Hi, our army observation customers want an unarmed VTOL fixed-wing drone: straight up from a clearing, then out on a wing to watch a road or a coast. Two people carry and set it up. We'd build 60 a year ourselves. Span 2.2 m at most, take-off mass 8 kg at most. The body has to go into a vehicle bay 1.7 x 0.7 x 0.45 m with wings and propellers off, and the wings must go on without tools.

It needs 20 minutes of hover at no more than 900 W from a 22.2 V pack, since that's what their chargers suit. Then cruise at 18 m/s, stall near 15, and at least 45 minutes in the air on the wing. Total thrust should be 1.5 times the weight for gusts, and the wings must take 4 g. It carries the day/thermal camera we already buy: 450 g, 12 V, 72 mm ball, 112 mm tall, four M3 on a 56 mm square. Keep 25 mm of air under it on the ground. They'll fly in light rain. Swapping the pack may take one small key, no more. One pull by hand must cut all the drives, from a spot outside the propellers' reach. Add a simple stand for the bench and for briefings.

Aim for 6,000 dollars in parts and labour without the camera, and don't spend big money on tooling for 60 a year. We have mills, lathes, a router, a laser, a paint booth and an electronics bench. Around us there are people for castings, injection moulding, composite lay-up, sheet metal, vacuum forming, springs, rubber, powder and resin printing, welding and circuit boards. Tell me straight where it falls short.

The designer's answer:

**What hover and 4 g ask for**

I budget 7.2 kg in flight trim, or 70 N. The stand, 300 cm3 of acrylic, adds 0.36 kg and makes it 7.56 kg; an estimate of 6.5 kg would leave out a kilogram of pieces and wiring. Twenty minutes at 900 W takes 900 x 0.33 = 297 Wh. A 22.2 V, 16 Ah pack holds 355 Wh, so hover uses 84% of it. The pack weighs 1.6 kg.

At 4 g the lift on each side is 141 N. The panel outside the body has 88% of the area and carries 124 N. Its own half kilogram takes back 20 N, which leaves about 100 N for the root.

**Three rotors, two of which tilt**

A quadplane with four fixed lifting rotors and a pusher is simpler. At the 8 kg limit, four 16-inch rotors need 617 W of ideal hover power. Two 24-inch rotors in front and one 16-inch behind need 547 W. The quadplane also drags four stopped rotors through the cruise. I tilt the front pair and stop only the rear one.

The front rotors could hang on the wings. Then 43 N of thrust and 40 A motor leads would have to cross a joint that opens without tools. They go on their own arms instead, swept 37 degrees forward. With the head 10 degrees back, the blades still pass about 25 mm ahead of the wing.

The front axes lie 77 mm behind the nose datum and the rear one at 1,292. With the centre of gravity at 458, the rear rotor carries 381 / 1,215 = 31%, or 22 N of its 40. Each front rotor carries 24 N of its 43.

**A propeller that still pulls at 18 m/s**

A 7-inch pitch suits hover, but at 4,200 rpm it advances only 70 x 0.178 = 12 m/s, which is below the stall. A 12-inch pitch gives 21 m/s. Peak torque is 1.5 N m. A 240 rpm/V motor gives 0.040 N m per ampere, so it draws 38 A against a 40 A limit. The rear motor, at 500 rpm/V, draws 41 A for 0.78 N m against 42 A.

**Turning the heads**

I estimate that the rotor asks 1 N m of the tilt servo steadily in transition and 2.8 N m at peaks. The servo gives 1.8 N m rated and 5.4 at stall. Crank and horn are both 14 mm, so the ratio stays 1:1 from 10 degrees back to 95 forward. The rod is square to the crank at mid-travel. At either end its lever is 14 x cos 52.5 = 8.5 mm, and the peak force in it is 330 N. The cradle turns in two 5 x 11 x 4 ball bearings, in aluminium side plates dowelled to a milled bridge.

**Arms that fold**

The arm is a 25 x 23 mm carbon tube. At the outer clamp's face, 43 N x 0.483 m = 20.8 N m, and over a section modulus of 435 mm3 that is 48 MPa. Even tripled beside a dowel's hole it is 144, against some 500 for a rolled carbon tube, so the tube's strength is ample. The hinge takes 43 x 0.378 = 16 N m; its knuckles and pins have still to be worked out. The diameter serves stiffness and gives the motor leads room inside.

Each stub is held by two split clamps, 44 mm apart, between 2 mm aluminium plates. The inner clamp reacts 43 x 0.488 / 0.044 = 480 N. Plywood cleats key the carrier's frames into the body's webs.

A hinge swings each outer arm 55 degrees forward. Three disc springs press 975 N on the pivot's tongue so that it stays put, and a knurled screw locks the other knuckle. Folded, the heads reach about 130 mm ahead of the nose datum.

**Wings that plug on**

The wing area is 0.43 m2. Stalling at 15 m/s needs a lift coefficient of 1.2, and cruise uses 0.83. A 15.9 mm carbon joiner passes through both webs. The load acts 440 mm outside the web: 44 N m over 157 mm3 is 280 MPa. A second joiner of 7.9 mm stops the panel from turning. A sprung latch drops into a grooved pin, and a tab under the root frees it.

The ribs slide on the spar, so the plastic skin can grow in the sun. An aileron needs about 0.1 N m at cruise, with a hinge-moment coefficient of 0.3, and its servo is rated at 0.2.

**Skins within the price**

Composite lay-up would make the lightest skins. There are seven large ones, and at half a day each by hand they cost 3.5 days an aircraft, or 210 days a year. Injection moulds for shells over a metre long would break the tooling limit. I take vacuum-formed ABS: 1.0 mm on the body and 0.7 on the wings, with the openings routed. It is less stiff than laminate, so stringers run from skin to skin and strips lap the seams from inside.

The skeleton is 3 mm plywood with 2 mm ribs, cut by laser with slots and tabs so that it jigs itself. Fins, ailerons, sills and wing stubs are sintered PA12. They combine hollow shapes, bosses and angled bores, and need no tool, only ways out for the powder. Highly loaded joints are 6061-T6, milled or laser cut. Tubes, motors, servos, controllers and connectors are bought.

**Heat, rain and current**

The three controllers are tied to a 1 mm aluminium tray under a 50 mm fan. If they lose 5% of 900 W, that is 45 W. At its free flow of 18 m3/h the air warms by 45 / 6 = 7.5 degrees, and by more against resistance. Air enters round the camera. A dam and a drain hose catch rain at the rear vent. That vent is the only outlet, because gills in the back would let rain in, so the controllers' heat in hover is to be tested.

The motor rail has no fuse of its own, because a blown one drops the aircraft. The controllers limit the current. A short ahead of them could still start a fire, so the pack is bought with a main fuse inside, at its positive pole. It has to carry their 40 + 40 + 42 = 122 A, with 9 A more for up to 200 W of servos and electronics. At three quarters of its rating that asks for 131 / 0.75 = 175 A. If cells and leads have 20 milliohms, a short draws 22.2 / 0.02 = 1,110 A, six times the rating, so the fuse blows only then. The isolator plug sits in the flank under the right wing (seen from the front), about 240 mm outside the front rotor's disc. Motor and tilt leads run inside the arms and leave through rounded bushes in a loop at each head. The compass lies high in the boom, about 100 mm from the motor leads.

**Building it and opening it again**

The plywood box is bonded up with controllers and autopilot on it, then set into the lower shell. The arm carrier, tail block, nose and camera follow, then the wiring and the upper shell. Wings and tilt heads are built aside.

To change the pack, four captive screws free the domed cover. A finger releases the catch, and the pack is drawn forward and lifted out. The hatch opens to the autopilot, and a belly lid to the tail plugs.

**Check against the brief**

- Span: met, 2.0 m of 2.2.
- Vehicle bay: met, about 1.48 x 0.60 x 0.37 m folded, in 1.7 x 0.7 x 0.45.
- Mass: met by estimate at 7.2 kg of 8; to be weighed.
- Two people: carrying is met, 7.2 / 2 = 3.6 kg each; setting up is to be tried.
- Hover: the 22.2 V pack holds enough for 20 minutes at 900 W. My estimate of the power is 900 W too, with no margin; to be tested. If it takes more, mass must come off.
- Cruise at 18 m/s and stall near 15: to be tested. The gap between them is small: at 18 m/s the wing stalls at (18 / 15)² = 1.44 g, so the autopilot needs a bank limit.
- 45 minutes on the wing: to be tested. With nothing spent on take-off and landing, 297 Wh allows 396 W, or about 12 N of drag at 55% efficiency. The drag itself has still to be worked out.
- Thrust: 126 / 70 = 1.8 times the weight by calculation, against 1.5; to be tested.
- 4 g: the joiner holds by calculation, at 280 MPa against some 500, which its maker must confirm, but the thin skins may buckle early. A load test decides whether they need more stringers.
- Camera: met; it bolts on through dampers, with 32 mm under the ball, against 25.
- Light rain: missed. The hull is open round the camera. A splash collar there must keep water out but let the cooling air in, and its height and gap have to be worked out. The shells also leave (26 - 25) / 2 = 0.5 mm open round each arm, which a bead of silicone, not in the model yet, must close at assembly. The rangefinder looks out through an open 16 mm hole in the belly, which may need a window. The back has no gills, and strips lap the 0.6 mm slit under the domed cover's edge from inside. A spray test and the controllers' heat decide.
- Wings without tools: met.
- Pack with one key: met. The catch's force and the cover's thin tapped holes are to be tested.
- One-pull cut-off: met; the isolator plug breaks the pack's positive lead, outside the discs. Its pull force is to be measured.
- Stand: met, two laser-cut acrylic saddles on feet.
- 60 a year and 6,000 dollars: not costed; parts, hours and forming moulds have to be priced before release. Formed skins, laser-cut plywood and tool-free nylon serve both.

Some weak spots stay open. The three rotors take four screws each at set-up; the buyer must say whether they need quick-release hubs. The control surfaces have about half a degree of play, so flutter has to be worked out before flight. The centre of gravity must not move much aft: by estimate it lies 29 - 16 = 13% of the mean chord ahead of the neutral point, and its limit has to be set once it is weighed.

Tilted forward, the front rotors reach below the skids, so it can land only in hover. In a forced landing on the wing their blades could break and hit someone; even a still blade could hang 305 - 157 = 148 mm below the skids. So the autopilot has to be set to stop them and turn their heads up at 10 m on the rangefinder. With 24 N of drag, twice the cruise's, it sinks at 18 x 24 / 70 = 6 m/s, which leaves 1.6 s; the servos turn 90 degrees in about 0.3 s without load. The first flights must try this at height. Without power it can't be done, and people must keep clear of its path; a backup supply for autopilot and heads has to be worked out.

The strain relief of the battery leads is missed. A torn lead can short and burn, so a clamp on the pack's front must take the pull. As it is lifted out, the pack has 183 - 170 = 13 mm to spare between two frames. A 6.5 mm lead that leaves straight ahead and turns up on a 10 mm radius needs 10 + 3.25 = 13.25 mm by itself. The leads must therefore leave along the pack's front, under the clamp, and how they come out of the case there has to be worked out with the pack's maker.

The model that follows has neither this clamp nor the camera's splash collar. The clamp and the open sums for the arms' hinges and for flutter hold up its release for flight; the collar, the backup supply and the trial of the rotors' stop hold up its delivery.

design.py (build123d, millimetres) builds the pieces and their assembly, and ends with product, the parts list, where each made piece names the folder of its shop programs. Its other words: bodies: what moves as one, the first standing still; joins: how the copies of a body hold; joints: a tree, each at 0 in the pose drawn; flexible: thin and springy; stops: copies that meet at the end of a range; loops: pins that close a linkage; springs: their two ends; cables: drawn only; order: each copy with the way it comes from, and how far; show: about six seconds of the product at work; limbs: a latch, tab or flap that bends as part of its piece; yearly: how many are made in a year; spec: the ratings, loads, sizes and flows of such a product; drives: what moves each axis; tools: tool points with their payload; balances: it walks, flies, swims or balances; tolerances: datums, sizes and fits that matter, by piece. Part 1 of 4:

FILE: design.py
"""Portable tilt-rotor observation aircraft: two tilting front rotors, a trim rotor under the V-tail, and a camera ball.

x runs along the span, y from the nose to the tail, z up. R is the side of +x, the right as seen from the front.

With its wiring it weighs about 7.2 kg. In hover each front rotor lifts 24 N of its 43, and the rear one 22 N of its 40; it stalls near
15 m/s and cruises at 18. The centre of gravity lies about 458 from the nose, 16% of the mean chord. The deep pod and the large rotors
ahead of the wing bring the neutral point forward to about 29%, so it must not lie much further aft.
"""

import math
from collections import defaultdict
from contextlib import contextmanager
from functools import cache

from build123d import *


# ---- Fuselage. Heights count from the seam between its two shells.
SEAM_Z = 160  # above the ground
POD = [  # station, half width, height, depth
    (0, 9, 12, 11), (6, 25, 22, 22), (15, 44, 32, 34), (30, 62, 43, 50), (50, 76, 52, 64), (75, 87, 60, 77),
    (110, 95, 67, 88), (150, 99, 72, 95), (200, 101, 75, 99), (280, 101, 78, 101), (360, 99, 81, 102),
    (450, 94, 82, 102), (550, 84, 78, 101), (620, 76, 72, 98), (700, 68, 63, 84), (800, 60, 54, 62),
    (900, 54, 47, 49), (1000, 48, 42, 41), (1170, 39, 33, 33), (1270, 31, 27, 27), (1345, 22, 21, 21)]
FULLNESS = {1: 2.3, -1: 3.0}  # of the back and of the belly
DRAFT = 3
WALL = 1.0
BOND, SEAM_GAP = 0.12, 0.18  # glue lines
LINER = WALL + BOND
LEDGE = 1.2  # wall of the sintered liners
SEAM_LAP, SEAM_STRIP = 9, (372, 1172)  # the strip behind the seam: its lap on each shell, and its two ends
SHELL_FRONT, COVER_BACK, SHELL_BACK = 6, 280, 1330
NOSE_TIP, NOSE_LINER, TAIL_TIP = -9, 36, 1346
PANEL_GAP = 0.5
DOME_Y, DOME_Z, DOME_R, DOME_HALF, DOME_BLEND = 158, 22, 73, 144, 0.05  # the blend is a share of the dome's size
HATCH_FRONT, HATCH_BACK, HATCH_W, HATCH_CORNER = 308, 600, 104, 38
SILL_FRONT, SILL_BAND, SILL_LAP, SILL_TONGUE, AERIAL_CLIPS = 264, 304, 9, 330, (122, 162)
VENT_Y, VENT_W, VENT_L, VENT_DEEP = 457, 28, 50, 20
VENT_DISH = [(1, 20), (-1.5, 8), (-4, 0)]  # height over the back, and width round the opening
VENT_FRONT, VENT_DAM, SPOUT = VENT_Y - VENT_L / 2 - 12, 6, (4.6, 3, 9)  # spout: outside, bore, length
COVER_SCREWS = [(28, 33), (271, 10)]  # station, degrees above the seam
COVER_SCREW, COVER_NECK, COVER_SCREW_L = 2.5, 4.5, 8  # captive screws after DIN 7964
HATCH_SCREWS = (HATCH_FRONT + 5, HATCH_BACK - 5)
FOOT_Y, FOOT_W, FOOT_L, FOOT_TOP = 294, 42, 22, 83
FOOT_SCREWS = [(-6, 289), (6, 289)]
AERIAL_Y, AERIAL_H, AERIAL_SEAT = 298, 76, 70
PITOT_D, PITOT_TIP, PITOT_BACK = 5, -55, 22
STREAMER_W, STREAMER_L = 16, 108
LID_Y, LID_W, LID_L, DRAIN_Y = 720, 64, 120, 400  # service lid and drain in the belly

PLY, RIB_T, SLOT_PLAY = 3, 2, 0.15
NOSE_FRAME, FORE_FRAME, MID_FRAME, WING_FRAME, AFT_FRAME, BOOM_FRAME, SKID_FRAME = 160, 346, 425, 622, 800, 955, 1050
WEB_X, WEB_LOW, WEB_HIGH, CARRIER_FRAME_TOP = 43, -24, 61, 22
FORE_HORN_X, FORE_HORN_TOP = 72, 48  # the fore frame reaches up the flanks of the back
TRAY_Z, DECK_Z, SHELF_Z, AFT_SHELF_Z = -83, -8, -12, 36  # undersides
TRAY_FRONT, TRAY_TABS, SHELF_TABS, TAB = 203, (222, 390, 510), (545, 600), 20
WEB_FORE_TAB, WEB_AFT_TAB = -50, -35
WEB_WINDOWS = [(208, 64), (312, 40), (386, 48), (468, 48), (527, 48), (586, 48)]  # station, length
CLEATS, CLEAT_W, CLEAT_LOW, CLEAT_TENONS, CLEAT_TENON = (FORE_FRAME - PLY, MID_FRAME + PLY), 16, -80, (-38, -68), 12
CHANNEL = (75, -42, 20, 36)  # for the leads beside the webs: centre, width, height
SHELF_FRONT, AFT_SHELF_W = 522, 54
BATTERY, BATTERY_PLAY, GUIDE_FRONT = (80, 170, 55), 0.6, 432
BATTERY_FRONT = WING_FRAME - BATTERY[1]  # the pack lies against the wing frame
RAIL_Y, RAIL_L, RAIL_H = 297, 80, 12
CATCH_ROOT, CATCH_FLEX, CATCH_ROOT_W, CATCH_W, CATCH_T, CATCH_HOOK, CATCH_PLAY, CATCH_SWING = 235, (243, 253), 52, 18, 2.9, 7, 0.2, 2.4

SKID_X, SKID_SPLAY, SKID_T, SKID_FRONT, SKID_BACK = 20, 20, 20, 372, 590
NOSE_PAD = (159, 219)  # two side by side keep the camera off the ground
TAIL_SKID = [(30, 948, 1058, 8), (70, 980, 1062, 7.5), (115, 1020, 1078, 6.5), (SEAM_Z, 1064, 1102, 6)]  # depth, front, back, half width
TAIL_SKID_WALL, TAIL_SKID_SOLE, TAIL_SKID_FLANGE = 0.9, 4, (36, 124)

# ---- Equipment
CAMERA_Y, CAMERA_Z, BALL_R, CAMERA_HOLE, CAMERA_BOLTS = 110, -92, 36, 92, 56
DAMPER, PILOT_Y, PILOT_BOLTS, PILOT_TRAY = 8, 572, (56, 76), (68, 88, 2)
PILOT, RADIO, SENSOR, RANGER, ESC = (44, 68, 16), (56, 34, 14), (18, 22, 10), (30, 18, 16), (31, 67, 12)
PILOT_SOCKETS = (8, 7)  # to each side of its middle, and pitch
RADIO_Y, SENSOR_AT, GNSS_Y, ESC_Y, ESC_Z = 58, (56, 118), 710, 484, 3.5  # the compass lies over 100 from all motor current
COOLER_X, COOLER_Z, COOLER_TOP, COOLER_T, COOLER_L = 41.7, -20, 25.5, 1, 66  # outside of the cooling tray; its inner radii equal its thickness
COOLER_EAR, COOLER_TENON, FAN_TAB, FAN_TAB_X = (35, 45), 6, 10, 15
FAN, FAN_BOLTS, FAN_BORE, FAN_HUB = (50, 10), 40, 47.2, 25  # standard 50 mm fan
TIE, TIES = (3.6, 1.2), (-10, 10)  # width and thickness; places along a controller
POWER_PLUG, POLES, POLE_D = (13, 26, 24), 13, 8  # two 8 mm contacts
PACK_SOCKET, ISOLATOR_AT, ISOLATOR_HOLE = (258, -38), (476, 34), 32
RANGER_Z, RANGER_HOLE, BUTTON_AT, SPILL_AT = -92, 16, (470, 158), (440, 136)
BOARD, BOARD_Y, BOARD_BOLTS, STANDOFF = (84, 74, 1.6), 388, (76, 64), 7
BOARD_PLUGS = {"plus": (0, -15), "minus": (0, -29), "motor R": (20, 29), "rear motor": (0, 29), "motor L": (-20, 29),
               "12 V": (-15, -22), "5 V": (37.5, -22), "servos": (37.5, 2), "sense": (-34, 12)}

# ---- Arms. Lengths run along the tube from where the two tubes would cross.
SWEEP, ARM_CROSS_Y, TUBE_D, TUBE_BORE = 37, 421, 25, 23  # the arms lie level
STUB_START, CLAMPS_AT, FOLD_AT, MOTOR_AT = 22, (40, 84), 194, 572
CLAMP_L, CLAMP_H, CLAMP_T, CLAMP_SPLIT, CLAMP_BOLTS, CARRIER_T = 42, 15.5, 10, 0.6, 33, 2
CARRIER_TAB_X, CARRIER_TAB, CLINCH_HOLE, STUB_HOLE = 30, 16, 4.2, 3.05
COLLAR_D, COLLAR_L, COLLAR_BAR, COLLAR_WAY, WAY_ROUND = 29, 44, 8, 18, 2
DOWEL, COLLAR_DOWEL, SLEEVE_DOWEL, DOWEL_PRESS = (2, 4), 18, 55, 0.02  # dowels clock collars and sleeves on the tubes
KNUCKLE_X, KNUCKLE_R, KNUCKLE_H, TONGUE, HEEL_X, HINGE_FLOOR = 21.5, 5.5, 24, 12.9, 30.5, 5.8
FORK_GAP, FORK_ROOT, FORK_LOW, FOLD, PIN_D, STEP_D, PIN_PLAY = TONGUE + 0.1, 11.2, 17, 55, 5, 7, 0.02
PIN_SEAT, PIN_GRIP, PIN_THREAD, PIN_HEAD = FORK_GAP / 2 + 4, 25, 6, (11, 6)  # a pin's shoulder bears in both ears of the fork
DISC, DISCS, DISC_TRAVEL = (10, 5.2, 0.5, 0.25), 3, 0.19  # DIN 2093 A: outside, bore, thickness, cone; nested, they press with 975 N
BUSH_L, BUSH_FLANGE = PIN_GRIP - PIN_SEAT - TONGUE / 2 - DISCS * DISC[2] - DISC[3] + DISC_TRAVEL, (10, 0.7)
LOCK_SEAT = PIN_SEAT - 0.5  # the lock's step clamps the tongue before its shoulder seats
LOCK_STEP, LOCK_GRIP = LOCK_SEAT + TONGUE / 2, LOCK_SEAT + KNUCKLE_H / 2 + 0.6  # with room for its wave washer
SLEEVE_D, SLEEVE_L, SLEEVE_GAP, SLEEVE_WALL, SLEEVE_STOP = 29, 62, 54, 4, 9
RING_D, RING_L, LUG_X, LUG_W, LUG_L, SLIT, SLIT_END = 32, 6, 24.5, 10, 18, 1.2, 30
LUG_SCREWS = [(20.7, SLEEVE_L - 5), (20.7, SLEEVE_L - 13)]
WINDOW_Z, WINDOW_L, WINDOW_W, PAD_SCREW_X = 33, 30, 9, 7
LEAD_HOLE_Y, LEAD_HOLE, LEAD_WALL, LEAD_FLANGE, KEY_H, KEY_X = 8.5, (13, 6), 0.9, (15, 6.8), 1.5, 8

# ---- Tilt head. Sizes count from the tilt axis under the motor
PIVOT_DROP, CHEEK_X, CHEEK_T, CHEEK_HALF, SHIM = 3, 23, 6, 6, 0.2  # the shims are chosen to take up the end play
SIDE_X, SIDE_T, SIDE_FRONT, SIDE_TOP, SIDE_BOTTOM = 24, 4, -10, 7.8, -42
BRIDGE_FRONT, BRIDGE_BACK, BRIDGE_LOW, PAD_H, PAD_T, PAD_HALF = 46, 54, -37, 10, 11, 12
BRIDGE_SCREWS, BRIDGE_DOWELS = ([((BRIDGE_FRONT + BRIDGE_BACK) / 2, z) for z in pair] for pair in ((-14, -25.5), (-6.5, -33)))
BRIDGE_DOWEL, BRIDGE_HOLE, BRIDGE_HOLE_Z = (3, 10), 25, -17
DOWEL_SEAT, DOWEL_SLOT_L = BRIDGE_DOWEL[0] + PIN_PLAY, 3.5  # the upper dowel locates a side plate, and the lower one clocks it in a slot
CRADLE_D, CRADLE_T, CRADLE_UNDER, CRANK_IN, CRANK_OUT, CRANK_W = 70, 3, 20, 29.5, 38.1, 7
TILT, TILT_POSE = (-10, 95), {1: 2, -1: -7}
CRANK, ROD_L, ROD_ANGLE, BALL_OFF = 14, 30, -75, 3.5
CRANK_ANGLE = ROD_ANGLE - 90 - sum(TILT) / 2  # square to the rod half way through the tilt
BEARING, BEARING_SEAT = (5, 11, 4), 11.03  # MF115 flanged ball bearing
SERVO_L, SERVO_W, SERVO_UP, SERVO_DOWN, SERVO_END, SERVO_EAR = 40.4, 20, 10, 26.7, 10.1, 2.5  # standard servo case
SERVO_HOLES = [(SERVO_END - SERVO_L / 2 + x, y) for x in (-24.75, 24.75) for y in (-5, 5)]

# ---- Motors and rotors
FRONT_MOTOR, REAR_MOTOR = (70, 34), (50, 32)  # diameter, height
MOTOR_BOLTS, HUB_BOLTS = 25, 12  # bolt circles, four M3 each
HUB_PLATE = (46, 20, 2.5)
FRONT_ROTOR, REAR_ROTOR = (305, 305, 14), (203, 137, 9)  # radius, pitch, hub height: 24 x 12 inch, which still pulls in cruise, and 16 x 5.4
BLADE = [(0.03, 0.085), (0.1, 0.09), (0.2, 0.142), (0.32, 0.165), (0.5, 0.145), (0.72, 0.108), (0.92, 0.072), (1, 0.04)]  # radius and chord, as shares of the radius
ROTOR_POSE = {1: -52, -1: -58}
REAR_Y, REAR_POSE, REAR_MOUNT_Z, REAR_MOUNT_T, REAR_POSTS = 1292, -5, -31, 3, 30

# ---- Wing. Heights count from its chord plane.
WING_Z, SKIN = 44, 0.7
WING = ([(60, 396, 678), (260, 401, 665), (410, 410, 654), (560, 423, 643), (690, 441, 635), (785, 459, 631),  # span, leading edge, trailing edge
         (865, 484, 628), (934, 519, 626), (975, 551, 624), (992, 572, 619), (1000, 586, 613)], 0.12, 0.07)
TIP_X, ROOT_X, ROOT_Y, ROOT_TOE = 1000, 108, 397, 7
ROOT_GAP, ROOT_RIB_W, STUB_FLARE = 0.3, 12, 16
SPAR_AT, SPAR_D, SPAR_END, JOINER_D, JOINER_HALF = (490, 3.3), 18, 660, 16, 300
PEG_AT, PEG_D, PEG_HALF = (575, 3.6), 8, 240  # rear joiner
JOINER_PLAY, JOINER_CONE, GUIDE_D = 0.1, (0.7, 3), 10  # both joiners are ground under their tubes' bores and coned; the rear one runs in a guide tube
FLOAT = 0.2  # the ribs slide on the carbon tubes, so that the skins can grow in the sun
TIP_SPAR_AT = (552, 2.5)  # a tube of the rear joiner's size, from the third rib to the last
LOCK_AT, PLUG_AT, PLUG = (437, 2), (530, 3.5), (18, 8)
LATCH_T, LATCH_TRAVEL, LATCH_SPRING = 2, 1.3, (3, 0.4, 12)  # spring: diameter, wire, fitted length
AILERON_IN, AILERON_MID, AILERON_OUT, AILERON_HINGE, AILERON_NOSE = 235, 470, 775, (596, 2.5), (8, 4.2)
FLAP_GAP, FLAP_WALL, HINGE_ROD, DRAG_SPAR_Y = 0.6, 0.8, 3, 583
HINGE_PLAY, EYE_PLAY = 0.05, 0.03  # drilled and reamed: the surfaces have half a degree of play
RIBS = (AILERON_IN - FLAP_GAP - RIB_T, 376, AILERON_MID, 640, AILERON_OUT + FLAP_GAP, 890)  # inboard faces
STRINGERS = [(444, 0, 3), (476, 0, 5), (510, 0, 2), (545, 0, 2), (588, 0, 1), (510, 3, 6), (543, 3, 5)]  # station, first and last rib; 0 is the root
STRINGER_T, STRINGER_EDGE, STRINGER_PITCH = 1, 5, 42
NOSE_STRIPS, NOSE_LAP, NOSE_WALL = (122, 402, 682, 960), 5, 0.9  # spans at which the strips meet, and their depth along the chord
BAY_X, BAY_Y, BAY, BAY_SCREWS = 424, 538, (64, 64), (56, 56)
BLISTER_X, BLISTER_Z, BLISTER_R, BLISTER_FRONT, BLISTER_BACK = 435, 11, 11.5, 516, 608
AILERON_SERVO_X, HORN, HORN_FACE, HORN_T, LINK_L, LINK_D, LINK_OFF = 426, 14, 9.5, 2, 52, 2, 13
MINI_L, MINI_W, MINI_UP, MINI_DOWN, MINI_END, MINI_HOLES = 30, 10, 6, 22, 7, (-26, 10)  # thin wing servo case

# ---- Tail. Spans count from the boom's axis.
DIHEDRAL, FIN_WALL, FIN_SKIRT, FIN_TIP = 35, 0.8, 2, 366
FIN = ([(10, 1145, 1316), (110, 1167, 1319), (185, 1191, 1320), (260, 1226, 1322), (315, 1262, 1325), (347, 1290, 1327), (366, 1311, 1327)], 0.10, 0)
FIN_ROOT_RIB, FIN_RIBS, FIN_RODS, FIN_ROD_D, FIN_ROD_SPAN, FIN_LEAD_Y = 48, (112, 195), (1181, 1260), 5, (7, 110), 1196
RUDDER_IN, RUDDER_OUT, RUDDER_HINGE, RUDDER_NOSE, RUDDER_ROD = 35, 280, (1284, 0), (3.8, 3.4), 2
FIN_EAR_Z, FIN_EAR_W, FIN_EAR_SPAN, FIN_ROD_CONE, FIN_FUNNEL = -12.5, 10, 42, (1, 2.5), 7.5

# ---- Display stand
STAND_T, STAND_TAB = 3, 30
SADDLES = {"Front": (332, 430, 76), "Rear": (800, 140, 116)}  # station, width, height
FEET = {"Front": (470, 96, 132), "Rear": (180, 60, 45)}  # width, depth, place of the tabs

UP, DOWN, FORE, AFT, OUT, IN = (0, 0, 1), (0, 0, -1), (0, -1, 0), (0, 1, 0), (1, 0, 0), (-1, 0, 0)
LOW = (Align.CENTER, Align.CENTER, Align.MIN)
HIGH = (Align.CENTER, Align.CENTER, Align.MAX)


# ======== Curves and bodies

def polar(radius, degrees):
    return radius * math.cos(math.radians(degrees)), radius * math.sin(math.radians(degrees))


def steps(first, last, count):
    return [first + (last - first) * k / count for k in range(count + 1)]


def solve(rising, low, high):
    """Where a rising function passes zero."""
    for _ in range(30):
        middle = (low + high) / 2
        low, high = (low, middle) if rising(middle) > 0 else (middle, high)
    return low


def row_at(rows, at):
    """The sizes at one place, on smooth curves through the rows that never overshoot them."""
    k = max(0, min(len(rows) - 2, sum(row[0] <= at for row in rows) - 1))
    step = rows[k + 1][0] - rows[k][0]
    t = (at - rows[k][0]) / step

    def slope(i, c):
        p, q = ((rows[j + 1][c] - rows[j][c]) / (rows[j + 1][0] - rows[j][0]) for j in (max(i - 1, 0), min(i, len(rows) - 2)))
        return 2 * p * q / (p + q) * step if p * q > 0 else 0

    return [(1 - t) ** 2 * ((1 + 2 * t) * rows[k][c] + t * slope(k, c)) + t * t * ((3 - 2 * t) * rows[k + 1][c] + (t - 1) * slope(k + 1, c))
            for c in range(1, len(rows[0]))]


def outline(*runs):
    """A closed wire: a spline through each run of points, and a straight line over each gap between runs."""
    runs, edges = [[Vector(p) for p in run] for run in runs], []
    for run, following in zip(runs, runs[1:] + runs[:1]):
        if len(run) > 1:
            edges.append(Edge.make_spline(run, parameters=list(range(len(run)))))
        if (run[-1] - following[0]).length > 1e-6:
            edges.append(Edge.make_line(run[-1], following[0]))
    return Wire(edges)


def block(x0, x1, y0, y1, z0, z1):
    return Solid.make_box(x1 - x0, y1 - y0, z1 - z0, Plane((x0, y0, z0)))


def rod(diameter, start, way, length):
    return Solid.make_cylinder(diameter / 2, length, Plane(start, z_dir=way))


def funnel(mouth, bore, start, way, length):
    return Solid.make_cone(mouth / 2, bore / 2, length, Plane(start, z_dir=way))


def pod_point(y, side, angle, inset=0):
    """A point of the back (side 1) or belly (-1), so many degrees round from the seam at +x, inset under the skin."""
    def skin(y, angle):
        half, high, deep = row_at(POD, y)
        c, s = polar(1, min(max(angle, 0), 180))
        r = (abs(c) ** FULLNESS[side] + abs(s) ** FULLNESS[side]) ** (-1 / FULLNESS[side])
        z = (high if side > 0 else deep) * r * s
        return Vector((half - z * math.tan(math.radians(DRAFT))) * r * c, y, side * z)

    along = skin(y, angle + 0.5) - skin(y, angle - 0.5)
    normal = Vector(along.Z, 0, -along.X).normalized() * side
    flare = (skin(y + 0.5, angle) - skin(y - 0.5, angle)).dot(normal)
    point = skin(y, angle) - normal * inset * math.hypot(1, flare)
    return point if 0 < angle < 180 else Vector(point.X, y, 0)


def pod_spot(y, side, angle):
    """A plane that touches the skin, with z pointing out."""
    along = pod_point(y + 0.5, side, angle) - pod_point(y - 0.5, side, angle)
    across = pod_point(y, side, angle + 0.5) - pod_point(y, side, angle - 0.5)
    return Plane(pod_point(y, side, angle), x_dir=along, z_dir=along.cross(across) * side)


def pod_curve(y, side, inset, rim=0):
    points = [pod_point(y, side, angle, inset) for angle in steps(0, 180, 20)]
    return [p if p.Z else p + Vector(0, 0, side * rim) for p in points]


def pod_ring(y, inset):
    return outline(pod_curve(y, 1, inset), pod_curve(y, -1, inset)[::-1])


def stations(front, back):
    """Places for sections, closer together toward the nose."""
    first, last = math.sqrt(front + 14), math.sqrt(back + 14)
    return [root * root - 14 for root in steps(first, last, max(6, round(2.2 * (last - first))))]


@cache
def pod(inset, front, back):
    return Solid.make_loft([pod_ring(y, inset) for y in stations(front, back)])


def pod_wall(side, outer, inner, front, back):
    """The layer between two insets, on one side of the seam."""
    layer = Solid.make_loft([outline(pod_curve(y, side, outer, -BOND), pod_curve(y, side, inner, -BOND)[::-1]) for y in stations(front, back)])
    return layer & block(-120, 120, front - 1, back + 1, *sorted((side * SEAM_GAP / 2, side * 120)))


def belly(y, x, inset=0, splay=0):
    """The height of the belly at x, in a frame that is turned outward by the splay."""
    def turned(angle):
        return pod_point(y, -1, angle, inset).rotate(Axis.Y, splay)

    return turned(solve(lambda angle: x - turned(angle).X, 1, 120)).Z


def flank(y, z, inset):
    """The half width at the height z."""
    side = 1 if z > 0 else -1
    return pod_point(y, side, solve(lambda angle: side * (pod_point(y, side, angle, inset).Z - z), 0.5, 60), inset).X


def dome_curve(y, inset, rim=0):
    """The back, lifted to the dome's ellipsoid and blended into it."""
    centre, points = Vector(0, DOME_Y, DOME_Z), []
    for angle in steps(0, 180, 44):
        point = pod_point(y, 1, angle, inset)
        ray = point - centre
        short = 1 / math.hypot(ray.Y / (DOME_HALF - inset), math.hypot(ray.X, ray.Z) / (DOME_R - inset)) - 1
        lift = short if short > DOME_BLEND else max(short + DOME_BLEND, 0) ** 2 / (4 * DOME_BLEND)
        points.append(point + ray * lift if point.Z else point + Vector(0, 0, rim))
    return points


def hatch_plan(grow):
    with BuildSketch() as plan:
        with Locations((0, (HATCH_FRONT + HATCH_BACK) / 2)):
            RectangleRounded(HATCH_W + 2 * grow, HATCH_BACK - HATCH_FRONT + 2 * grow, HATCH_CORNER + grow)
    return plan.sketch


def half_thickness(u):
    """NACA four-digit section, one chord thick."""
    return 5 * (0.2969 * u ** 0.5 - 0.126 * u - 0.3516 * u ** 2 + 0.2843 * u ** 3 - 0.1036 * u ** 4)


def foil_point(surface, x, u, side, inset=0):
    """A point of the wing or fin, at the share u of its chord, inset under the upper (1) or lower (-1) skin."""
    rows, thick, camber = surface
    lead, trail = row_at(rows, x)
    nose = lead + inset * math.hypot(1, lead - row_at(rows, x - 1)[0])
    z = (trail - lead) * (camber * u * (1 - u) + side * thick * half_thickness(u))
    return Vector(x, nose + (trail - nose) * u, z - side * inset * math.tanh(4 * u ** 0.5))


def foil_at(surface, x, y, side, inset=0):
    return foil_point(surface, x, solve(lambda u: foil_point(surface, x, u, side, inset).Y - y, 0, 1), side, inset)


def foil_curve(surface, x, side, inset=0, end=1):
    return [foil_point(surface, x, end * v * v, side, inset) for v in steps(0, 1, 14)]


def foil_pair(surface, x, inset, back=math.inf):
    """Upper and lower curve of a closed section, which ends at back or where it has thinned to a millimetre."""
    def over(u):
        top = foil_point(surface, x, u, 1, inset)
        return max(1 - top.Z + foil_point(surface, x, u, -1, inset).Z, top.Y - back)

    end = solve(over, 0.3, 1)
    return foil_curve(surface, x, 1, inset, end), foil_curve(surface, x, -1, inset, end)[::-1]


@cache
def foil(name, inset, first, last, back=math.inf):
    """A length of the wing or fin as one solid."""
    surface = {"wing": WING, "fin": FIN}[name]
    return Solid.make_loft([outline(*foil_pair(surface, x, inset, back)) for x in steps(first, last, max(3, round((last - first) / 15)))])


def wing_stations(first, last):
    """Places for sections, closer together toward the tip."""
    return [last - (last - first) * (0.1 * t + 0.9 * t * t) for t in steps(1, 0, 40)]


def root_x(y):
    return ROOT_X - (y - ROOT_Y) * math.tan(math.radians(ROOT_TOE))


def root_plane(y, z=0):
    """On the wing's root seam: x aft along it, y up, z outboard."""
    c, s = polar(1, ROOT_TOE)
    return Plane((root_x(y), y, z), x_dir=(-s, c, 0), z_dir=(c, s, 0))


def root_section(out, inset, flare=0):
    """The wing's section on a plane parallel to the root seam; flare draws its nose forward."""
    def moved(u, side):
        point = foil_point(WING, root_x(ROOT_Y + 280 * u) + max(out, 0), u, side, inset)
        y = point.Y - flare * (1 - u) ** 3
        return Vector(root_x(y) + out / math.cos(math.radians(ROOT_TOE)), y, point.Z)

    end = solve(lambda u: 1.2 - moved(u, 1).Z + moved(u, -1).Z, 0.3, 1)
    return outline(*([moved(end * v * v, side) for v in steps(0, 1, 14)][::side] for side in (1, -1)))


def root_spot(at, out=0):
    """A point on a line that runs along the span, so far outboard of the root seam."""
    return Vector(root_x(at[0]) + out, *at)


def flap_section(surface, x, hinge, radius, inset=0):
    """A control surface: a round nose about its hinge and two flats to the trailing edge."""
    centre, tail = Vector(x, *hinge), Vector(x, row_at(surface[0], x)[1], 0)
    way, length = (tail - centre).normalized(), (tail - centre).length
    up, lean = Vector(0, -way.Z, way.Y), (radius - 0.45) / length
    r, end = radius - inset, centre + way * (length - (inset / lean if inset else 0))
    top, bottom = (centre + way * r * lean + up * side * r * math.sqrt(1 - lean * lean) for side in (1, -1))
    corners = [bottom, end - up * 0.45, end + up * 0.45, top]
    return Wire([Edge.make_three_point_arc(top, centre - way * r, bottom), *(Edge.make_line(a, b) for a, b in zip(corners, corners[1:]))])


def flap(surface, hinge, radius_at, first, last, bays, pin, solid_start=FLAP_WALL * 2):
    """A hollow control surface with bulkheads, bored for its hinge rod and for the powder to run out."""
    def length(a, b, inset):
        return Solid.make_loft([flap_section(surface, x, hinge, radius_at(x), inset) for x in (a, b)], ruled=True)

    walls = steps(first + solid_start - 0.6, last - 1, bays)
    with BuildPart() as part:
        add(length(first, last, 0))
        add([length(a + 0.6, b - 0.6, FLAP_WALL) for a, b in zip(walls, walls[1:])], mode=Mode.SUBTRACT)
        with BuildSketch(Plane.YZ.offset(first - 1)):
            with Locations(hinge):
                Circle((pin + BOND) / 2)
            with Locations((hinge[0] + 8, hinge[1] * 0.8)):
                SlotOverall(7, 3.2)
        extrude(amount=last - first + 2, mode=Mode.SUBTRACT)
    return part.part


def flap_horn(x, hinge, radius):
    """The horn on a control surface, with the eye for its pushrod; x is its inboard face."""
    with BuildPart() as horn:
        with BuildSketch(Plane.YZ.offset(x)):
            with Locations(hinge):
                Polygon((-0.5, radius * 0.6), (10, radius * 0.45), (2.5, HORN + 0.7), (-2.6, HORN), align=None)
                with Locations((0, HORN)):
                    Circle(2.7)
                    Circle((LINK_D + EYE_PLAY) / 2, mode=Mode.SUBTRACT)
        extrude(amount=HORN_T)
    return horn.part


def insert_boss(plane, size=2, deep=7):
    """A boss under the skin, and the hole in it for a heat-set insert and its screw."""
    return rod(2 * size + 3, plane.origin - plane.z_dir * (LINER + 0.5), -plane.z_dir, deep - 1), rod(size + 1, plane.origin, -plane.z_dir, deep + 2)


def captive_boss(plane):
    """A boss for a captive screw; its insert goes in from behind and pulls against a shoulder."""
    inward, deep = -plane.z_dir, COVER_NECK + 4
    hole = rod(COVER_SCREW + 0.3, plane.origin, inward, deep) + rod(COVER_SCREW + 1, plane.origin + inward * COVER_NECK, inward, 6)
    return rod(2 * COVER_SCREW + 3, plane.origin + inward * (LINER + 0.5), inward, deep - LINER - 0.5), hole


def mirrored(part):
    with BuildPart() as other:
        add(mirror(part, Plane.YZ, mode=Mode.PRIVATE))
    return other.part


def plate(sketch, thickness):
    with BuildPart() as part:
        extrude(sketch, amount=thickness, dir=UP)
    return part.part


def tube(outside, bore, length):
    with BuildPart() as part:
        Cylinder(outside / 2, length, align=LOW)
        if bore:
            Hole(bore / 2)
    return part.part


def arm_point(along, aft=0, z=0):
    c, s = polar(1, SWEEP)
    return Vector(along * c + aft * s, ARM_CROSS_Y - along * s + aft * c, z)


ARM_WAY = arm_point(1) - arm_point(0)
FIN_FRAME = Rot(0, -DIHEDRAL, 0)
COVER_SPOTS = [pod_spot(y, 1, turn) for y, angle in COVER_SCREWS for turn in (angle, 180 - angle)]
HATCH_SPOTS = [pod_spot(y, 1, 90) for y in HATCH_SCREWS]
BUTTON_SPOT, ISOLATOR_SPOT, SPILL_SPOT = (pod_spot(y, -1, angle) for y, angle in (BUTTON_AT, ISOLATOR_AT, SPILL_AT))
RANGER_Y = WING_FRAME + PLY + RANGER[1] / 2
LEAD_SPOT = pod_spot(REAR_Y - 70, -1, 70)  # where the rear motor's leads leave the boom
LID_SPOTS = [pod_spot(LID_Y + end * (LID_L / 2 - 5), -1, 90) for end in (-1, 1)]
INNER_BOLTS, OUTER_BOLTS = ([(side * p.X, p.Y) for side in (1, -1) for p in (arm_point(at, end * CLAMP_BOLTS / 2) for end in (-1, 1))] for at in CLAMPS_AT)
STUB_SCREWS = [(side * arm_point(CLAMPS_AT[0]).X, arm_point(CLAMPS_AT[0]).Y) for side in (1, -1)]
KEY_SPOTS = [pod_spot(y, -1, solve(lambda angle: x - pod_point(y, -1, angle).X, 1, 179)) for x, y in OUTER_BOLTS]  # ways for the key to the outer clamps
CLIP_SPOTS = [pod_spot(AERIAL_Y, 1, angle).offset(-5) for angle in AERIAL_CLIPS]


def fin_point(side, span, y, z=0):
    point = (FIN_FRAME * Pos(span, y, z)).position
    return Vector(side * point.X, y, point.Z)


def fin_root(y, z=0):
    """The span at which a line along the fin leaves the back."""
    def seen(angle):
        return pod_point(y, 1, angle).rotate(Axis.Y, DIHEDRAL)

    return seen(solve(lambda angle: seen(angle).Z - z, 1, 89)).X


FIN_INSERT_SPAN = round(fin_root(FIN_RODS[0], FIN_EAR_Z) - 2.2, 1)


def drills(holes):
    """Holes in a shell, each given as diameter, a point outside, the way in and the depth."""
    return [rod(d, start, way, depth).rotate(Axis(start, way), 50) for d, start, way, depth in holes]


def arm_holes():
    start = arm_point(145)
    return [(TUBE_D + 1, Vector(side * start.X, start.Y, 0), Vector(-side * ARM_WAY.X, -ARM_WAY.Y, 0), 50) for side in (1, -1)]


def square_hole(diameter, plane):
    return diameter, plane.origin + plane.z_dir * 2, -plane.z_dir, 6


def upper_shell_holes():
    holes = [(d, Vector(0, y, FOOT_TOP) + Vector(x, 0), Vector(DOWN), 12) for d, x, y in [(6.5, 0, AERIAL_Y), *((2.4, *at) for at in FOOT_SCREWS)]]
    for side in (1, -1):
        holes += [(d, Vector(side * 95, y, WING_Z + z), Vector(-side, 0, 0), 45) for d, (y, z) in ((JOINER_D + 0.5, SPAR_AT), (PEG_D + 0.5, PEG_AT), (8, PLUG_AT))]
        holes += [(d, fin_point(side, 45, y), fin_point(side, -1, 0), 22) for d, y in ((9, FIN_LEAD_Y), *((FIN_FUNNEL - 0.5, y) for y in FIN_RODS))]
        holes += [(5.5, fin_point(side, 45, FIN_RODS[0], FIN_EAR_Z), fin_point(side, -1, 0), 14)]
    return holes + arm_holes()


def lower_shell_holes():
    holes = [square_hole(8.2, BUTTON_SPOT), square_hole(12, LEAD_SPOT), square_hole(RANGER_HOLE, pod_spot(RANGER_Y, -1, 90)), square_hole(3, pod_spot(DRAIN_Y, -1, 90))]
    holes += [square_hole(6, SPILL_SPOT), *(square_hole(10, spot) for spot in KEY_SPOTS), (*square_hole(ISOLATOR_HOLE, ISOLATOR_SPOT)[:3], 16)]
    holes += [(10.5, Vector(0, REAR_Y + y, -34), Vector(UP), 18) for y in (-REAR_POSTS, REAR_POSTS)]
    return holes + arm_holes()


def cover_holes():
    return [square_hole(COVER_SCREW, spot) for spot in COVER_SPOTS]  # tapped, which keeps the screws


def hatch_holes():
    return [square_hole(2.4, spot) for spot in HATCH_SPOTS]


# ======== Fuselage skin

@cache
def make_lower_shell():
    with BuildPart() as shell:
        add(pod_wall(-1, 0, WALL, SHELL_FRONT, SHELL_BACK))
        with Locations((0, CAMERA_Y, -30)):  # camera opening, which also lets the cooling air in
            Cylinder(CAMERA_HOLE / 2, 80, align=HIGH, mode=Mode.SUBTRACT)
        extrude(lid_plan(0), amount=-120, mode=Mode.SUBTRACT)
        add(drills(lower_shell_holes()), mode=Mode.SUBTRACT)
    return shell.part


def lid_plan(grow):
    with BuildSketch() as plan:
        with Locations((0, LID_Y)):
            RectangleRounded(LID_W + 2 * grow, LID_L + 2 * grow, 16 + grow)
    return plan.sketch


@cache
def make_belly_lid():
    """Opens the boom at the rangefinder, the satellite receiver and the plugs of the leads to the tail."""
    with BuildPart() as lid:
        add(pod_wall(-1, 0, WALL, LID_Y - LID_L, LID_Y + LID_L))
        extrude(lid_plan(-PANEL_GAP), amount=-120, mode=Mode.INTERSECT)
        add(drills([square_hole(2.4, spot) for spot in LID_SPOTS]), mode=Mode.SUBTRACT)
    return lid.part


@cache
def make_belly_sill():
    bosses = [insert_boss(spot) for spot in LID_SPOTS]
    with BuildPart() as sill:
        add(pod_wall(-1, LINER, LINER + LEDGE, LID_Y - LID_L, LID_Y + LID_L))
        extrude(lid_plan(SILL_LAP) - lid_plan(-7), amount=-120, mode=Mode.INTERSECT)
        add([boss for boss, _ in bosses])
        add([hole for _, hole in bosses], mode=Mode.SUBTRACT)
    return sill.part


@cache
def make_upper_shell():
    with BuildPart() as shell:
        add(pod_wall(1, 0, WALL, COVER_BACK, SHELL_BACK))
        extrude(hatch_plan(0), amount=120, mode=Mode.SUBTRACT)
        add(drills(upper_shell_holes()), mode=Mode.SUBTRACT)
    return shell.part


@cache
def make_seam_strip_r():
    """Laps both shells behind their seam."""
    front, back = SEAM_STRIP
    with BuildPart() as strip:
        add(pod(LINER, front - 10, back + 10))
        add(pod(LINER + WALL, front - 12, back + 12), mode=Mode.SUBTRACT)
        add(block(0, 120, front, back, -SEAM_LAP, SEAM_LAP), mode=Mode.INTERSECT)
    return strip.part


@cache
def make_seam_strip_l():
    return mirrored(make_seam_strip_r())


@cache
def make_rim_strip_r():
    """Stands up from the lower shell behind the dome cover's edge, and keeps rain out of the slit between nose and sill."""
    front, back = NOSE_LINER + 1, SILL_FRONT - 0.5
    with BuildPart() as strip:
        add(pod(LINER, front - 10, back + 10))
        add(pod(LINER + WALL, front - 12, back + 12), mode=Mode.SUBTRACT)
        add(block(0, 120, front, back, DECK_Z + PLY + BOND, SEAM_LAP), mode=Mode.INTERSECT)
    return strip.part


@cache
def make_rim_strip_l():
    return mirrored(make_rim_strip_r())


def dome_stations(front, back):
    coarse = stations(front, back)
    return sorted(coarse + [(a + b) / 2 for a, b in zip(coarse, coarse[1:])])


@cache
def make_dome_cover():
    sections = [outline(dome_curve(y, 0), dome_curve(y, WALL)[::-1]) for y in dome_stations(SHELL_FRONT - 4, COVER_BACK + 20)]
    with BuildPart() as cover:
        add(Solid.make_loft(sections))
        add(block(-120, 120, SHELL_FRONT + 0.2, COVER_BACK - 2 * PANEL_GAP, PANEL_GAP, 120), mode=Mode.INTERSECT)
        add(drills(cover_holes()), mode=Mode.SUBTRACT)
    return cover.part


VENT_TOP = pod_point(VENT_Y, 1, 90).Z
SPOUT_AT = Vector(-VENT_W / 2, VENT_FRONT + LEDGE + SPOUT[1] / 2 + 0.5, VENT_TOP - VENT_DEEP + LEDGE + SPOUT[1] / 2 + 0.2)


def vent_plan(grow=0):
    with BuildSketch() as plan:
        with Locations((0, VENT_Y)):
            RectangleRounded(VENT_W + 2 * grow, VENT_L + 2 * grow, 4 + grow)
    return plan.sketch


def vent_dish(drop):
    return Solid.make_loft([Pos(0, 0, VENT_TOP + z - drop) * vent_plan(grow).wire() for z, grow in VENT_DISH])


@cache
def make_hatch():
    with BuildPart() as hatch:
        add(pod_wall(1, 0, WALL, HATCH_FRONT - 10, HATCH_BACK + 10))
        extrude(hatch_plan(-PANEL_GAP), amount=120, mode=Mode.INTERSECT)
        add(vent_dish(LEDGE) & pod(WALL / 2, HATCH_FRONT, HATCH_BACK))
        add(vent_dish(0), mode=Mode.SUBTRACT)
        extrude(vent_plan(0.1), amount=120, mode=Mode.SUBTRACT)
        add(drills(hatch_holes()), mode=Mode.SUBTRACT)
    return hatch.part


@cache
def make_vent_duct():
    """A ramp under the hatch's opening. Warm air comes in over the dam at its covered end; rain gathers behind the dam and leaves by the spout."""
    front, back, top, floor = VENT_FRONT, VENT_Y + VENT_L / 2, VENT_TOP, VENT_TOP - VENT_DEEP
    with BuildPart() as duct:
        with BuildSketch(Plane.YZ):
            Polygon((front, floor), (back - 16, floor + 4), (back + 4, top - 6), (back + 4, top + 5), (front, top + 5), align=None)
        extrude(amount=VENT_W / 2 + 2, both=True)
        add(rod(SPOUT[0], SPOUT_AT, IN, SPOUT[2]))
        with BuildSketch(Plane.YZ):
            Polygon((front + LEDGE, floor + LEDGE), (back - 17, floor + 4 + LEDGE), (back + 1, top - 6), (back + 1, top + 6), (front + LEDGE, top + 6), align=None)
        extrude(amount=VENT_W / 2 + 0.6, both=True, mode=Mode.SUBTRACT)
        add([block(-20, 20, front - 1, front + 10, floor + VENT_DAM, top + 6), rod(SPOUT[1], SPOUT_AT, IN, SPOUT[2])], mode=Mode.SUBTRACT)
        add(pod(LINER, front - 20, back + 20), mode=Mode.INTERSECT)
        add(vent_dish(LEDGE + BOND), mode=Mode.SUBTRACT)
    return duct.part


@cache
def make_sill():
    """The ledge on which cover and hatch lie, with tongues that lap the seam and clips for the aerial's lead."""
    bosses = [captive_boss(spot) for spot in COVER_SPOTS[2:]] + [insert_boss(spot) for spot in HATCH_SPOTS]
    with BuildPart() as kept:
        with BuildSketch():
            add(hatch_plan(SILL_LAP))
            with Locations((0, SILL_BAND)):
                Rectangle(240, SILL_BAND - SILL_FRONT, align=(Align.CENTER, Align.MAX))
            add(hatch_plan(-SILL_LAP), mode=Mode.SUBTRACT)
        extrude(amount=120)
        add(block(-120, 120, SILL_FRONT, SILL_TONGUE, -SEAM_LAP, SEAM_LAP))
    with BuildPart() as sill:
        add(pod(LINER, SILL_FRONT - 4, HATCH_BACK + 12))
        add(pod(LINER + LEDGE, SILL_FRONT - 6, HATCH_BACK + 14), mode=Mode.SUBTRACT)
        add(kept.part, mode=Mode.INTERSECT)
        add([boss for boss, _ in bosses])
        add(block(-10, 10, FOOT_Y - 9, FOOT_Y + 11, AERIAL_SEAT, pod_point(FOOT_Y, 1, 90).Z - 1.9))
        add([Location(spot) * (block(-2.5, 2.5, -2.5, 2.5, -2.4, 3.3) - rod(2.6, (0, -3, 0), AFT, 6) - block(-1.05, 1.05, -3, 3, -3, 0)) for spot in CLIP_SPOTS])
        add([hole for _, hole in bosses], mode=Mode.SUBTRACT)
        add([rod(d, (x, y, 60), UP, 30) for d, x, y in [(6.5, 0, AERIAL_Y), *((3, *at) for at in FOOT_SCREWS)]], mode=Mode.SUBTRACT)
    return sill.part


@cache
def make_isolator_holder():
    """Holds the isolator's socket in the flank under the wing, and spreads the plug's pull."""
    at, (w, h, deep) = Location(ISOLATOR_SPOT), POWER_PLUG
    with BuildPart() as holder:
        add(pod_wall(-1, LINER, LINER + LEDGE, ISOLATOR_AT[0] - 40, ISOLATOR_AT[0] + 40))
        add(at * rod(ISOLATOR_HOLE + 20, (0, 0, 2), DOWN, 12), mode=Mode.INTERSECT)
        add([at * rod(ISOLATOR_HOLE - 0.3, (0, 0, -0.3), DOWN, 3.2), at * block(-w / 2 - 1.4, w / 2 + 1.4, -h / 2 - 1.4, h / 2 + 1.4, -deep / 2, -2.5)])
        add(at * block(-(w + BOND) / 2, (w + BOND) / 2, -(h + BOND) / 2, (h + BOND) / 2, -deep, 1), mode=Mode.SUBTRACT)
    return holder.part


def round_ring(y, radius):
    return outline(*([(x, y, side * z) for x, z in (polar(radius, angle) for angle in steps(0, 180, 20))][::side] for side in (1, -1)))


@cache
def make_nose_cone():
    """The cone round the pitot tube, with a liner that takes the cover's front screws."""
    face = SHELL_FRONT - 0.15
    bosses = [captive_boss(spot) for spot in COVER_SPOTS[:2]]
    with BuildPart() as nose:
        add(pod(LINER, SHELL_FRONT - 1, NOSE_LINER))
        add(Solid.make_loft([round_ring(NOSE_TIP, 4.5), round_ring(-3, 12.5), pod_ring(face, 0)]))
        add(pod(LINER + LEDGE, SHELL_FRONT + 1, NOSE_LINER + 1), mode=Mode.SUBTRACT)
        add([rod(10, (0, face, 0), AFT, 10), *(boss for boss, _ in bosses)])
        add([rod(PITOT_D + BOND, (0, NOSE_TIP - 1, 0), AFT, 40), *(hole for _, hole in bosses)], mode=Mode.SUBTRACT)
    return nose.part


@cache
def make_aerial_foot():
    with BuildPart() as foot:
        with BuildSketch(Plane.XY.offset(FOOT_TOP - 10)):
            with Locations((0, FOOT_Y)):
                SlotOverall(FOOT_W, FOOT_L)
        extrude(amount=10)
        chamfer(foot.edges().group_by(Axis.Z)[-1], 2)
        add(pod(-BOND, FOOT_Y - 30, FOOT_Y + 30), mode=Mode.SUBTRACT)
        add([rod(d, (x, y, 60), UP, 30) for d, x, y in [(6.5, 0, AERIAL_Y), *((2.4, *at) for at in FOOT_SCREWS)]], mode=Mode.SUBTRACT)
    return foot.part


@cache
def make_tail_block():
    """Two bulkheads with the fins' sockets, on a keel that carries the rear motor and the tail cap, and two rails that lap the seam."""
    front, face, posts = FIN_RODS[0] - 8, SHELL_BACK + 0.15, (REAR_Y - REAR_POSTS, REAR_Y + REAR_POSTS)

    def cap(*rings):
        return Solid.make_loft([outline(*([(p.X * size, y, p.Z * size) for p in pod_curve(face, side, 0)][::side] for side in (1, -1))) for y, size in rings])

    with BuildPart() as tail:
        add(block(-50, 50, front + 0.5, SHELL_BACK, -SEAM_LAP, SEAM_LAP) - pod(LINER + WALL, front - 2, SHELL_BACK + 3))
        add([block(-50, 50, y - 1, y + 1, -50, 50) for y in FIN_RODS])
        add([block(-0.8, 0.8, front + 8, SHELL_BACK, -50, -13), block(-50, 50, SHELL_BACK - 5, SHELL_BACK + 2, -50, 50)])
        for side in (1, -1):
            add([rod(FIN_FUNNEL + 2, fin_point(side, 3, y), fin_point(side, 1, 0), 50) for y in FIN_RODS])
            add(rod(9, fin_point(side, FIN_INSERT_SPAN - 8, FIN_RODS[0], FIN_EAR_Z), fin_point(side, 1, 0), 20))
        add(pod(LINER, front, SHELL_BACK + 1), mode=Mode.INTERSECT)
        add(cap((face, 1), (face + 7, 0.88), (face + 13, 0.65), (TAIL_TIP, 0.4)))
        add(cap((face - 6, 0.86), (face + 4, 0.84), (face + 13, 0.5)), mode=Mode.SUBTRACT)
        add([rod(10, (0, y, REAR_MOUNT_Z), UP, 20) for y in posts])
        add([rod(4, (0, y, REAR_MOUNT_Z), UP, 9) for y in posts], mode=Mode.SUBTRACT)
        add([rod(14, (0, y - 6, z), AFT, 12) for y, z in ((FIN_RODS[0], 20), (FIN_RODS[1], 17))], mode=Mode.SUBTRACT)
        add([rod(11, (x, FIN_RODS[0] - 6, -22), AFT, 12) for x in (-8, 8)], mode=Mode.SUBTRACT)
        for side in (1, -1):
            add([rod(FIN_ROD_D + 0.1, fin_point(side, FIN_ROD_SPAN[0] - 1, y), fin_point(side, 1, 0), 50) for y in FIN_RODS], mode=Mode.SUBTRACT)
            add([funnel(FIN_FUNNEL, FIN_ROD_D, fin_point(side, fin_root(y), y), fin_point(side, -1, 0), 5) for y in FIN_RODS], mode=Mode.SUBTRACT)
            add(rod(4, fin_point(side, FIN_INSERT_SPAN - 6, FIN_RODS[0], FIN_EAR_Z), fin_point(side, 1, 0), 20), mode=Mode.SUBTRACT)
    return tail.part


# ======== Skeleton

def frame_outline(y, inset=LINER):
    """The largest section that fits in the shell over the thickness of a frame, or with a negative inset the smallest round it."""
    def half(side):
        nearer = ((min if inset > 0 else max)(pair, key=lambda p: math.hypot(p.X, p.Z)) for pair in zip(pod_curve(y, side, inset), pod_curve(y + PLY, side, inset)))
        return [(p.X, p.Z) for p in nearer][::side]

    return Face(outline(half(1), half(-1)))


def frame(y, windows=(), slots=(), top=120, cuts=()):
    """A cross frame. Windows, slots and cuts are given by centre, width and height."""
    if SEAM_STRIP[0] < y < SEAM_STRIP[1]:  # the seam strips drop in from above
        cuts = [*cuts, *both(flank(y + PLY, SEAM_LAP, LINER + WALL + BOND) + 10, 30 - SEAM_LAP - 0.2, 20, 60)]
    with BuildSketch() as shape:
        add(frame_outline(y))
        for x, z, w, h in windows:
            with Locations((x, z)):
                RectangleRounded(w, h, min(w, h) * 0.3, mode=Mode.SUBTRACT)
        for x, z, w, h in [*slots, *cuts, (0, top + 60, 240, 120)]:
            with Locations((x, z)):
                Rectangle(w + SLOT_PLAY, h + SLOT_PLAY, mode=Mode.SUBTRACT)
    return plate(shape.sketch, PLY)

def both(x, *rest):
    return [(x, *rest), (-x, *rest)]


def carrier_frame(y, top=CARRIER_FRAME_TOP, cuts=()):
    slots = [slot for z in (1, -1) for slot in both(CARRIER_TAB_X, z * (CLAMP_H + CARRIER_T / 2), CARRIER_TAB, CARRIER_T)]
    tunnel = (0, WEB_LOW - 50, 2 * (WEB_X + PLY), 100)
    return frame(y, [(0, 0, 84, 22), *both(*CHANNEL)], slots, top, [tunnel, *cuts])


@cache
def make_nose_frame():
    return frame(NOSE_FRAME, [(0, -46, 70, 54), *both(68, -36, 26, 36)], both(WEB_X + PLY / 2, WEB_FORE_TAB, PLY, TAB), DECK_Z)


@cache
def make_fore_frame():
    return carrier_frame(FORE_FRAME, FORE_HORN_TOP, [*both(95, 0, 44, TUBE_D + 2), (0, CARRIER_FRAME_TOP + 30, 2 * FORE_HORN_X, 60)])


@cache
def make_mid_frame():
    return carrier_frame(MID_FRAME)


def aft_shelf_slot():
    return 0, AFT_SHELF_Z + PLY / 2, TAB, PLY


@cache
def make_wing_frame():
    windows = [(0, 54, 50, 18), (0, 5, 72, 50), (0, -50, 66, 40), *both(59, -12, 14, 56)]
    return frame(WING_FRAME, windows, [aft_shelf_slot(), *both(WEB_X + PLY / 2, WEB_AFT_TAB, PLY, TAB)])


@cache
def make_aft_frame():
    return frame(AFT_FRAME, [(0, -11, 84, 80)], [aft_shelf_slot()])


@cache
def make_boom_frame(y):
    """Two of these stand over the ends of the tail skid."""
    half, high, deep = row_at(POD, y)
    return frame(y, [(0, 2, 2 * half - 30, high + deep - 32)])


@cache
def make_web():
    front, back = NOSE_FRAME + PLY, WING_FRAME
    keel = [(y, belly(y, WEB_X + PLY, LINER)) for y in steps(front, back, 24)]
    top = [(back, 44), (back - 30, WEB_HIGH - 4), (SPAR_AT[0] - 14, WEB_HIGH + 2), (MID_FRAME + PLY + 0.1, 20), (MID_FRAME + PLY + 0.1, WEB_LOW), (front, WEB_LOW)]
    with BuildSketch() as shape:
        add(Face(outline(keel, *([corner] for corner in top))))
        with Locations((front - PLY / 2, WEB_FORE_TAB), (back + PLY / 2, WEB_AFT_TAB)):
            Rectangle(PLY, TAB)
        with Locations(*((y, TRAY_Z + PLY / 2) for y in TRAY_TABS), *((y, SHELF_Z + PLY / 2) for y in SHELF_TABS)):
            Rectangle(TAB + SLOT_PLAY, PLY + SLOT_PLAY, mode=Mode.SUBTRACT)
        with Locations(*((y + PLY / 2, z) for y in CLEATS for z in CLEAT_TENONS)):
            Rectangle(PLY + SLOT_PLAY, CLEAT_TENON + SLOT_PLAY, mode=Mode.SUBTRACT)
        with Locations(*((ESC_Y + end * sum(COOLER_EAR) / 2, COOLER_Z + PLY / 2) for end in (-1, 1))):
            Rectangle(COOLER_TENON + SLOT_PLAY, PLY + SLOT_PLAY, mode=Mode.SUBTRACT)
        for y, length in WEB_WINDOWS:
            with Locations((y, -54)):
                RectangleRounded(length, 34, 12, mode=Mode.SUBTRACT)
        with Locations((ESC_Y, 3)):
            RectangleRounded(52, 14, 6, mode=Mode.SUBTRACT)
        with Locations((572, 16)):
            RectangleRounded(72, 30, 12, mode=Mode.SUBTRACT)
        for d, (y, z) in ((JOINER_D, SPAR_AT), (PEG_D, PEG_AT), (12, PLUG_AT)):
            with Locations((y, WING_Z + z)):
                Circle(d / 2, mode=Mode.SUBTRACT)
    return plate(shape.sketch, PLY)


@cache
def make_cleat():
    """Lies on the face of a carrier frame and keys it into a web, which takes the front rotors' lift."""
    with BuildSketch() as shape:
        with Locations((WEB_X + PLY, CLEAT_LOW)):
            Rectangle(CLEAT_W, WEB_LOW - CLEAT_LOW, align=(Align.MIN, Align.MIN))
        with Locations(*((WEB_X + PLY / 2, z) for z in CLEAT_TENONS)):
            Rectangle(PLY, CLEAT_TENON)
    return plate(shape.sketch, PLY)


def tabbed(front, back, tabs):
    """A floor between the two webs."""
    with BuildSketch() as shape:
        with Locations((0, (front + back) / 2)):
            Rectangle(2 * WEB_X, back - front)
        with Locations(*((0, y) for y in tabs)):
            Rectangle(2 * (WEB_X + PLY), TAB)
    return shape.sketch


@cache
def make_battery_tray():
    with BuildSketch() as shape:
        add(tabbed(TRAY_FRONT, WING_FRAME, TRAY_TABS))
        for front, back, corner in ((CATCH_ROOT, BATTERY_FRONT + 18, 2), (BATTERY_FRONT + 70, WING_FRAME - 20, 12)):
            with Locations((0, (front + back) / 2)):
                RectangleRounded(56, back - front, corner, mode=Mode.SUBTRACT)
    return plate(shape.sketch, PLY)


@cache
def make_battery_guide():
    """An angle on a web, over the pack's upper edge. Both ends lead in, so that it serves either side."""
    half, inner, lead = (WING_FRAME - GUIDE_FRONT) / 2 - 1, BATTERY[0] / 2 + BATTERY_PLAY - WEB_X, 1.4
    with BuildPart() as guide:
        with BuildSketch(Plane.YZ):
            Polygon(*both(half, 2.5), (-half, lead), *both(8 - half, 0), (half, lead), align=None)
        extrude(amount=-10)
        with BuildSketch(Plane.XY.offset(2.5)):
            Polygon((0, -half), (0, half), (inner + lead, half), (inner, half - 8), (inner, 8 - half), (inner + lead, -half), align=None)
        extrude(amount=-12)
    return guide.part


@cache
def make_battery_rail():
    """On a web, ahead of the guide: it centres the pack where that is set down on the tray or lifted off it."""
    with BuildPart() as rail:
        Box(RAIL_L, RAIL_H, WEB_X - BATTERY[0] / 2 - BATTERY_PLAY, align=LOW)
        chamfer(rail.edges().group_by(Axis.Z)[-1], 1.6)
    return rail.part


@cache
def make_battery_retainer():
    """A spring catch in the tray's window. The pack rides over its ramp until the hook rises in front of it; a finger on the arm frees it."""
    top, under, hook, (first, last) = -CATCH_PLAY, -PLY - BOND, BATTERY_FRONT - CATCH_PLAY, CATCH_FLEX
    front, toe, low, wall = TRAY_FRONT + 4, hook + 12, -10, 1.3
    with BuildPart() as retainer:
        with BuildSketch(Plane.YZ):
            Polygon((front, under), (CATCH_ROOT + BOND, under), (CATCH_ROOT + BOND, top), (hook - 32, top), (hook - 3, CATCH_HOOK), (hook, CATCH_HOOK),
                    (hook, top), (toe, top), (toe, top - 3), (hook - 10, low), (last + 12, low), (last, top - CATCH_T), (first, top - CATCH_T),
                    (CATCH_ROOT, under - 4), (front, under - 2), align=None)
        extrude(amount=CATCH_ROOT_W / 2, both=True)
        with BuildSketch():
            side = [(CATCH_ROOT_W / 2, front), (CATCH_ROOT_W / 2, last), (CATCH_W / 2, last + 20), (CATCH_W / 2, toe)]
            Polygon(*side, *((-x, y) for x, y in side[::-1]), align=None)
        extrude(amount=-low, both=True, mode=Mode.INTERSECT)
        add(block(wall - CATCH_W / 2, CATCH_W / 2 - wall, last + 12, hook - 8, low, top - wall), mode=Mode.SUBTRACT)
    return retainer.part


def tie_slots():
    """For the two ties round a controller that lies along y."""
    with BuildSketch() as slots:
        with Locations(*((end * (ESC[0] + TIE[1] + 1) / 2, y) for end in (-1, 1) for y in TIES)):
            RectangleRounded(TIE[1] + 1, TIE[0] + 1, 0.4)
    return slots.sketch


def cooler_ears():
    with BuildSketch() as ears:
        with Locations((0, sum(COOLER_EAR) / 2), (0, -sum(COOLER_EAR) / 2)):
            Rectangle(2 * WEB_X, COOLER_EAR[1] - COOLER_EAR[0])
            Rectangle(2 * (WEB_X + PLY), COOLER_TENON)
        Rectangle(2 * (COOLER_X - 2.5 * COOLER_T), 2 * COOLER_EAR[0])
    return ears.sketch


@cache
def make_cooling_tray():
    """A channel between the webs. It spreads the heat of the three controllers, and carries their fan on four tabs."""
    t = COOLER_T
    with BuildPart() as tray:
        with BuildSketch(Plane.XZ):
            with Locations((0, (COOLER_Z + COOLER_TOP) / 2)):
                RectangleRounded(2 * COOLER_X, COOLER_TOP - COOLER_Z, 2 * t)
                RectangleRounded(2 * (COOLER_X - t), COOLER_TOP - COOLER_Z - 2 * t, t, mode=Mode.SUBTRACT)
        extrude(amount=COOLER_L / 2, both=True)
        with BuildSketch(Plane.XY.offset(COOLER_TOP - 2 * t)):
            Rectangle(3 * COOLER_X, 2 * COOLER_L)
            with GridLocations(FAN_TAB_X + 1.2 * COOLER_X, FAN_BOLTS, 2, 2):
                Rectangle(1.2 * COOLER_X - FAN_TAB_X, FAN_TAB, mode=Mode.SUBTRACT)
            with GridLocations(FAN_BOLTS, FAN_BOLTS, 2, 2):
                Circle(1.8)
        extrude(amount=3 * t, mode=Mode.SUBTRACT)
        extrude(Plane.XY.offset(COOLER_Z) * cooler_ears(), amount=t)
        extrude(Plane.XY.offset(COOLER_Z) * tie_slots(), amount=t, mode=Mode.SUBTRACT)
        extrude(Plane((0, 0, ESC_Z), x_dir=UP, z_dir=IN) * tie_slots(), amount=2 * COOLER_X, both=True, mode=Mode.SUBTRACT)
    return tray.part


@cache
def make_pilot_shelf():
    with BuildSketch() as shape:
        add(tabbed(SHELF_FRONT, WING_FRAME, SHELF_TABS))
        with Locations((0, PILOT_Y)):
            RectangleRounded(42, 70, 10, mode=Mode.SUBTRACT)
            with GridLocations(*PILOT_BOLTS, 2, 2):
                Circle(1.7, mode=Mode.SUBTRACT)
    return plate(shape.sketch, PLY)


@cache
def make_pilot_tray():
    with BuildSketch() as shape:
        RectangleRounded(*PILOT_TRAY[:2], 6)
        SlotOverall(44, 20, rotation=90, mode=Mode.SUBTRACT)
        with GridLocations(*PILOT_BOLTS, 2, 2):
            Circle(1.7, mode=Mode.SUBTRACT)
    return plate(shape.sketch, PILOT_TRAY[2])


@cache
def make_aft_shelf():
    length = AFT_FRAME - WING_FRAME - PLY
    with BuildSketch() as shape:
        with Locations((0, AFT_FRAME - length / 2)):
            Rectangle(AFT_SHELF_W, length)
            Rectangle(TAB, length + 2 * PLY)
        with Locations((0, WING_FRAME + 32), (0, GNSS_Y), (0, AFT_FRAME - 32)):
            Circle(17, mode=Mode.SUBTRACT)
    return plate(shape.sketch, PLY)
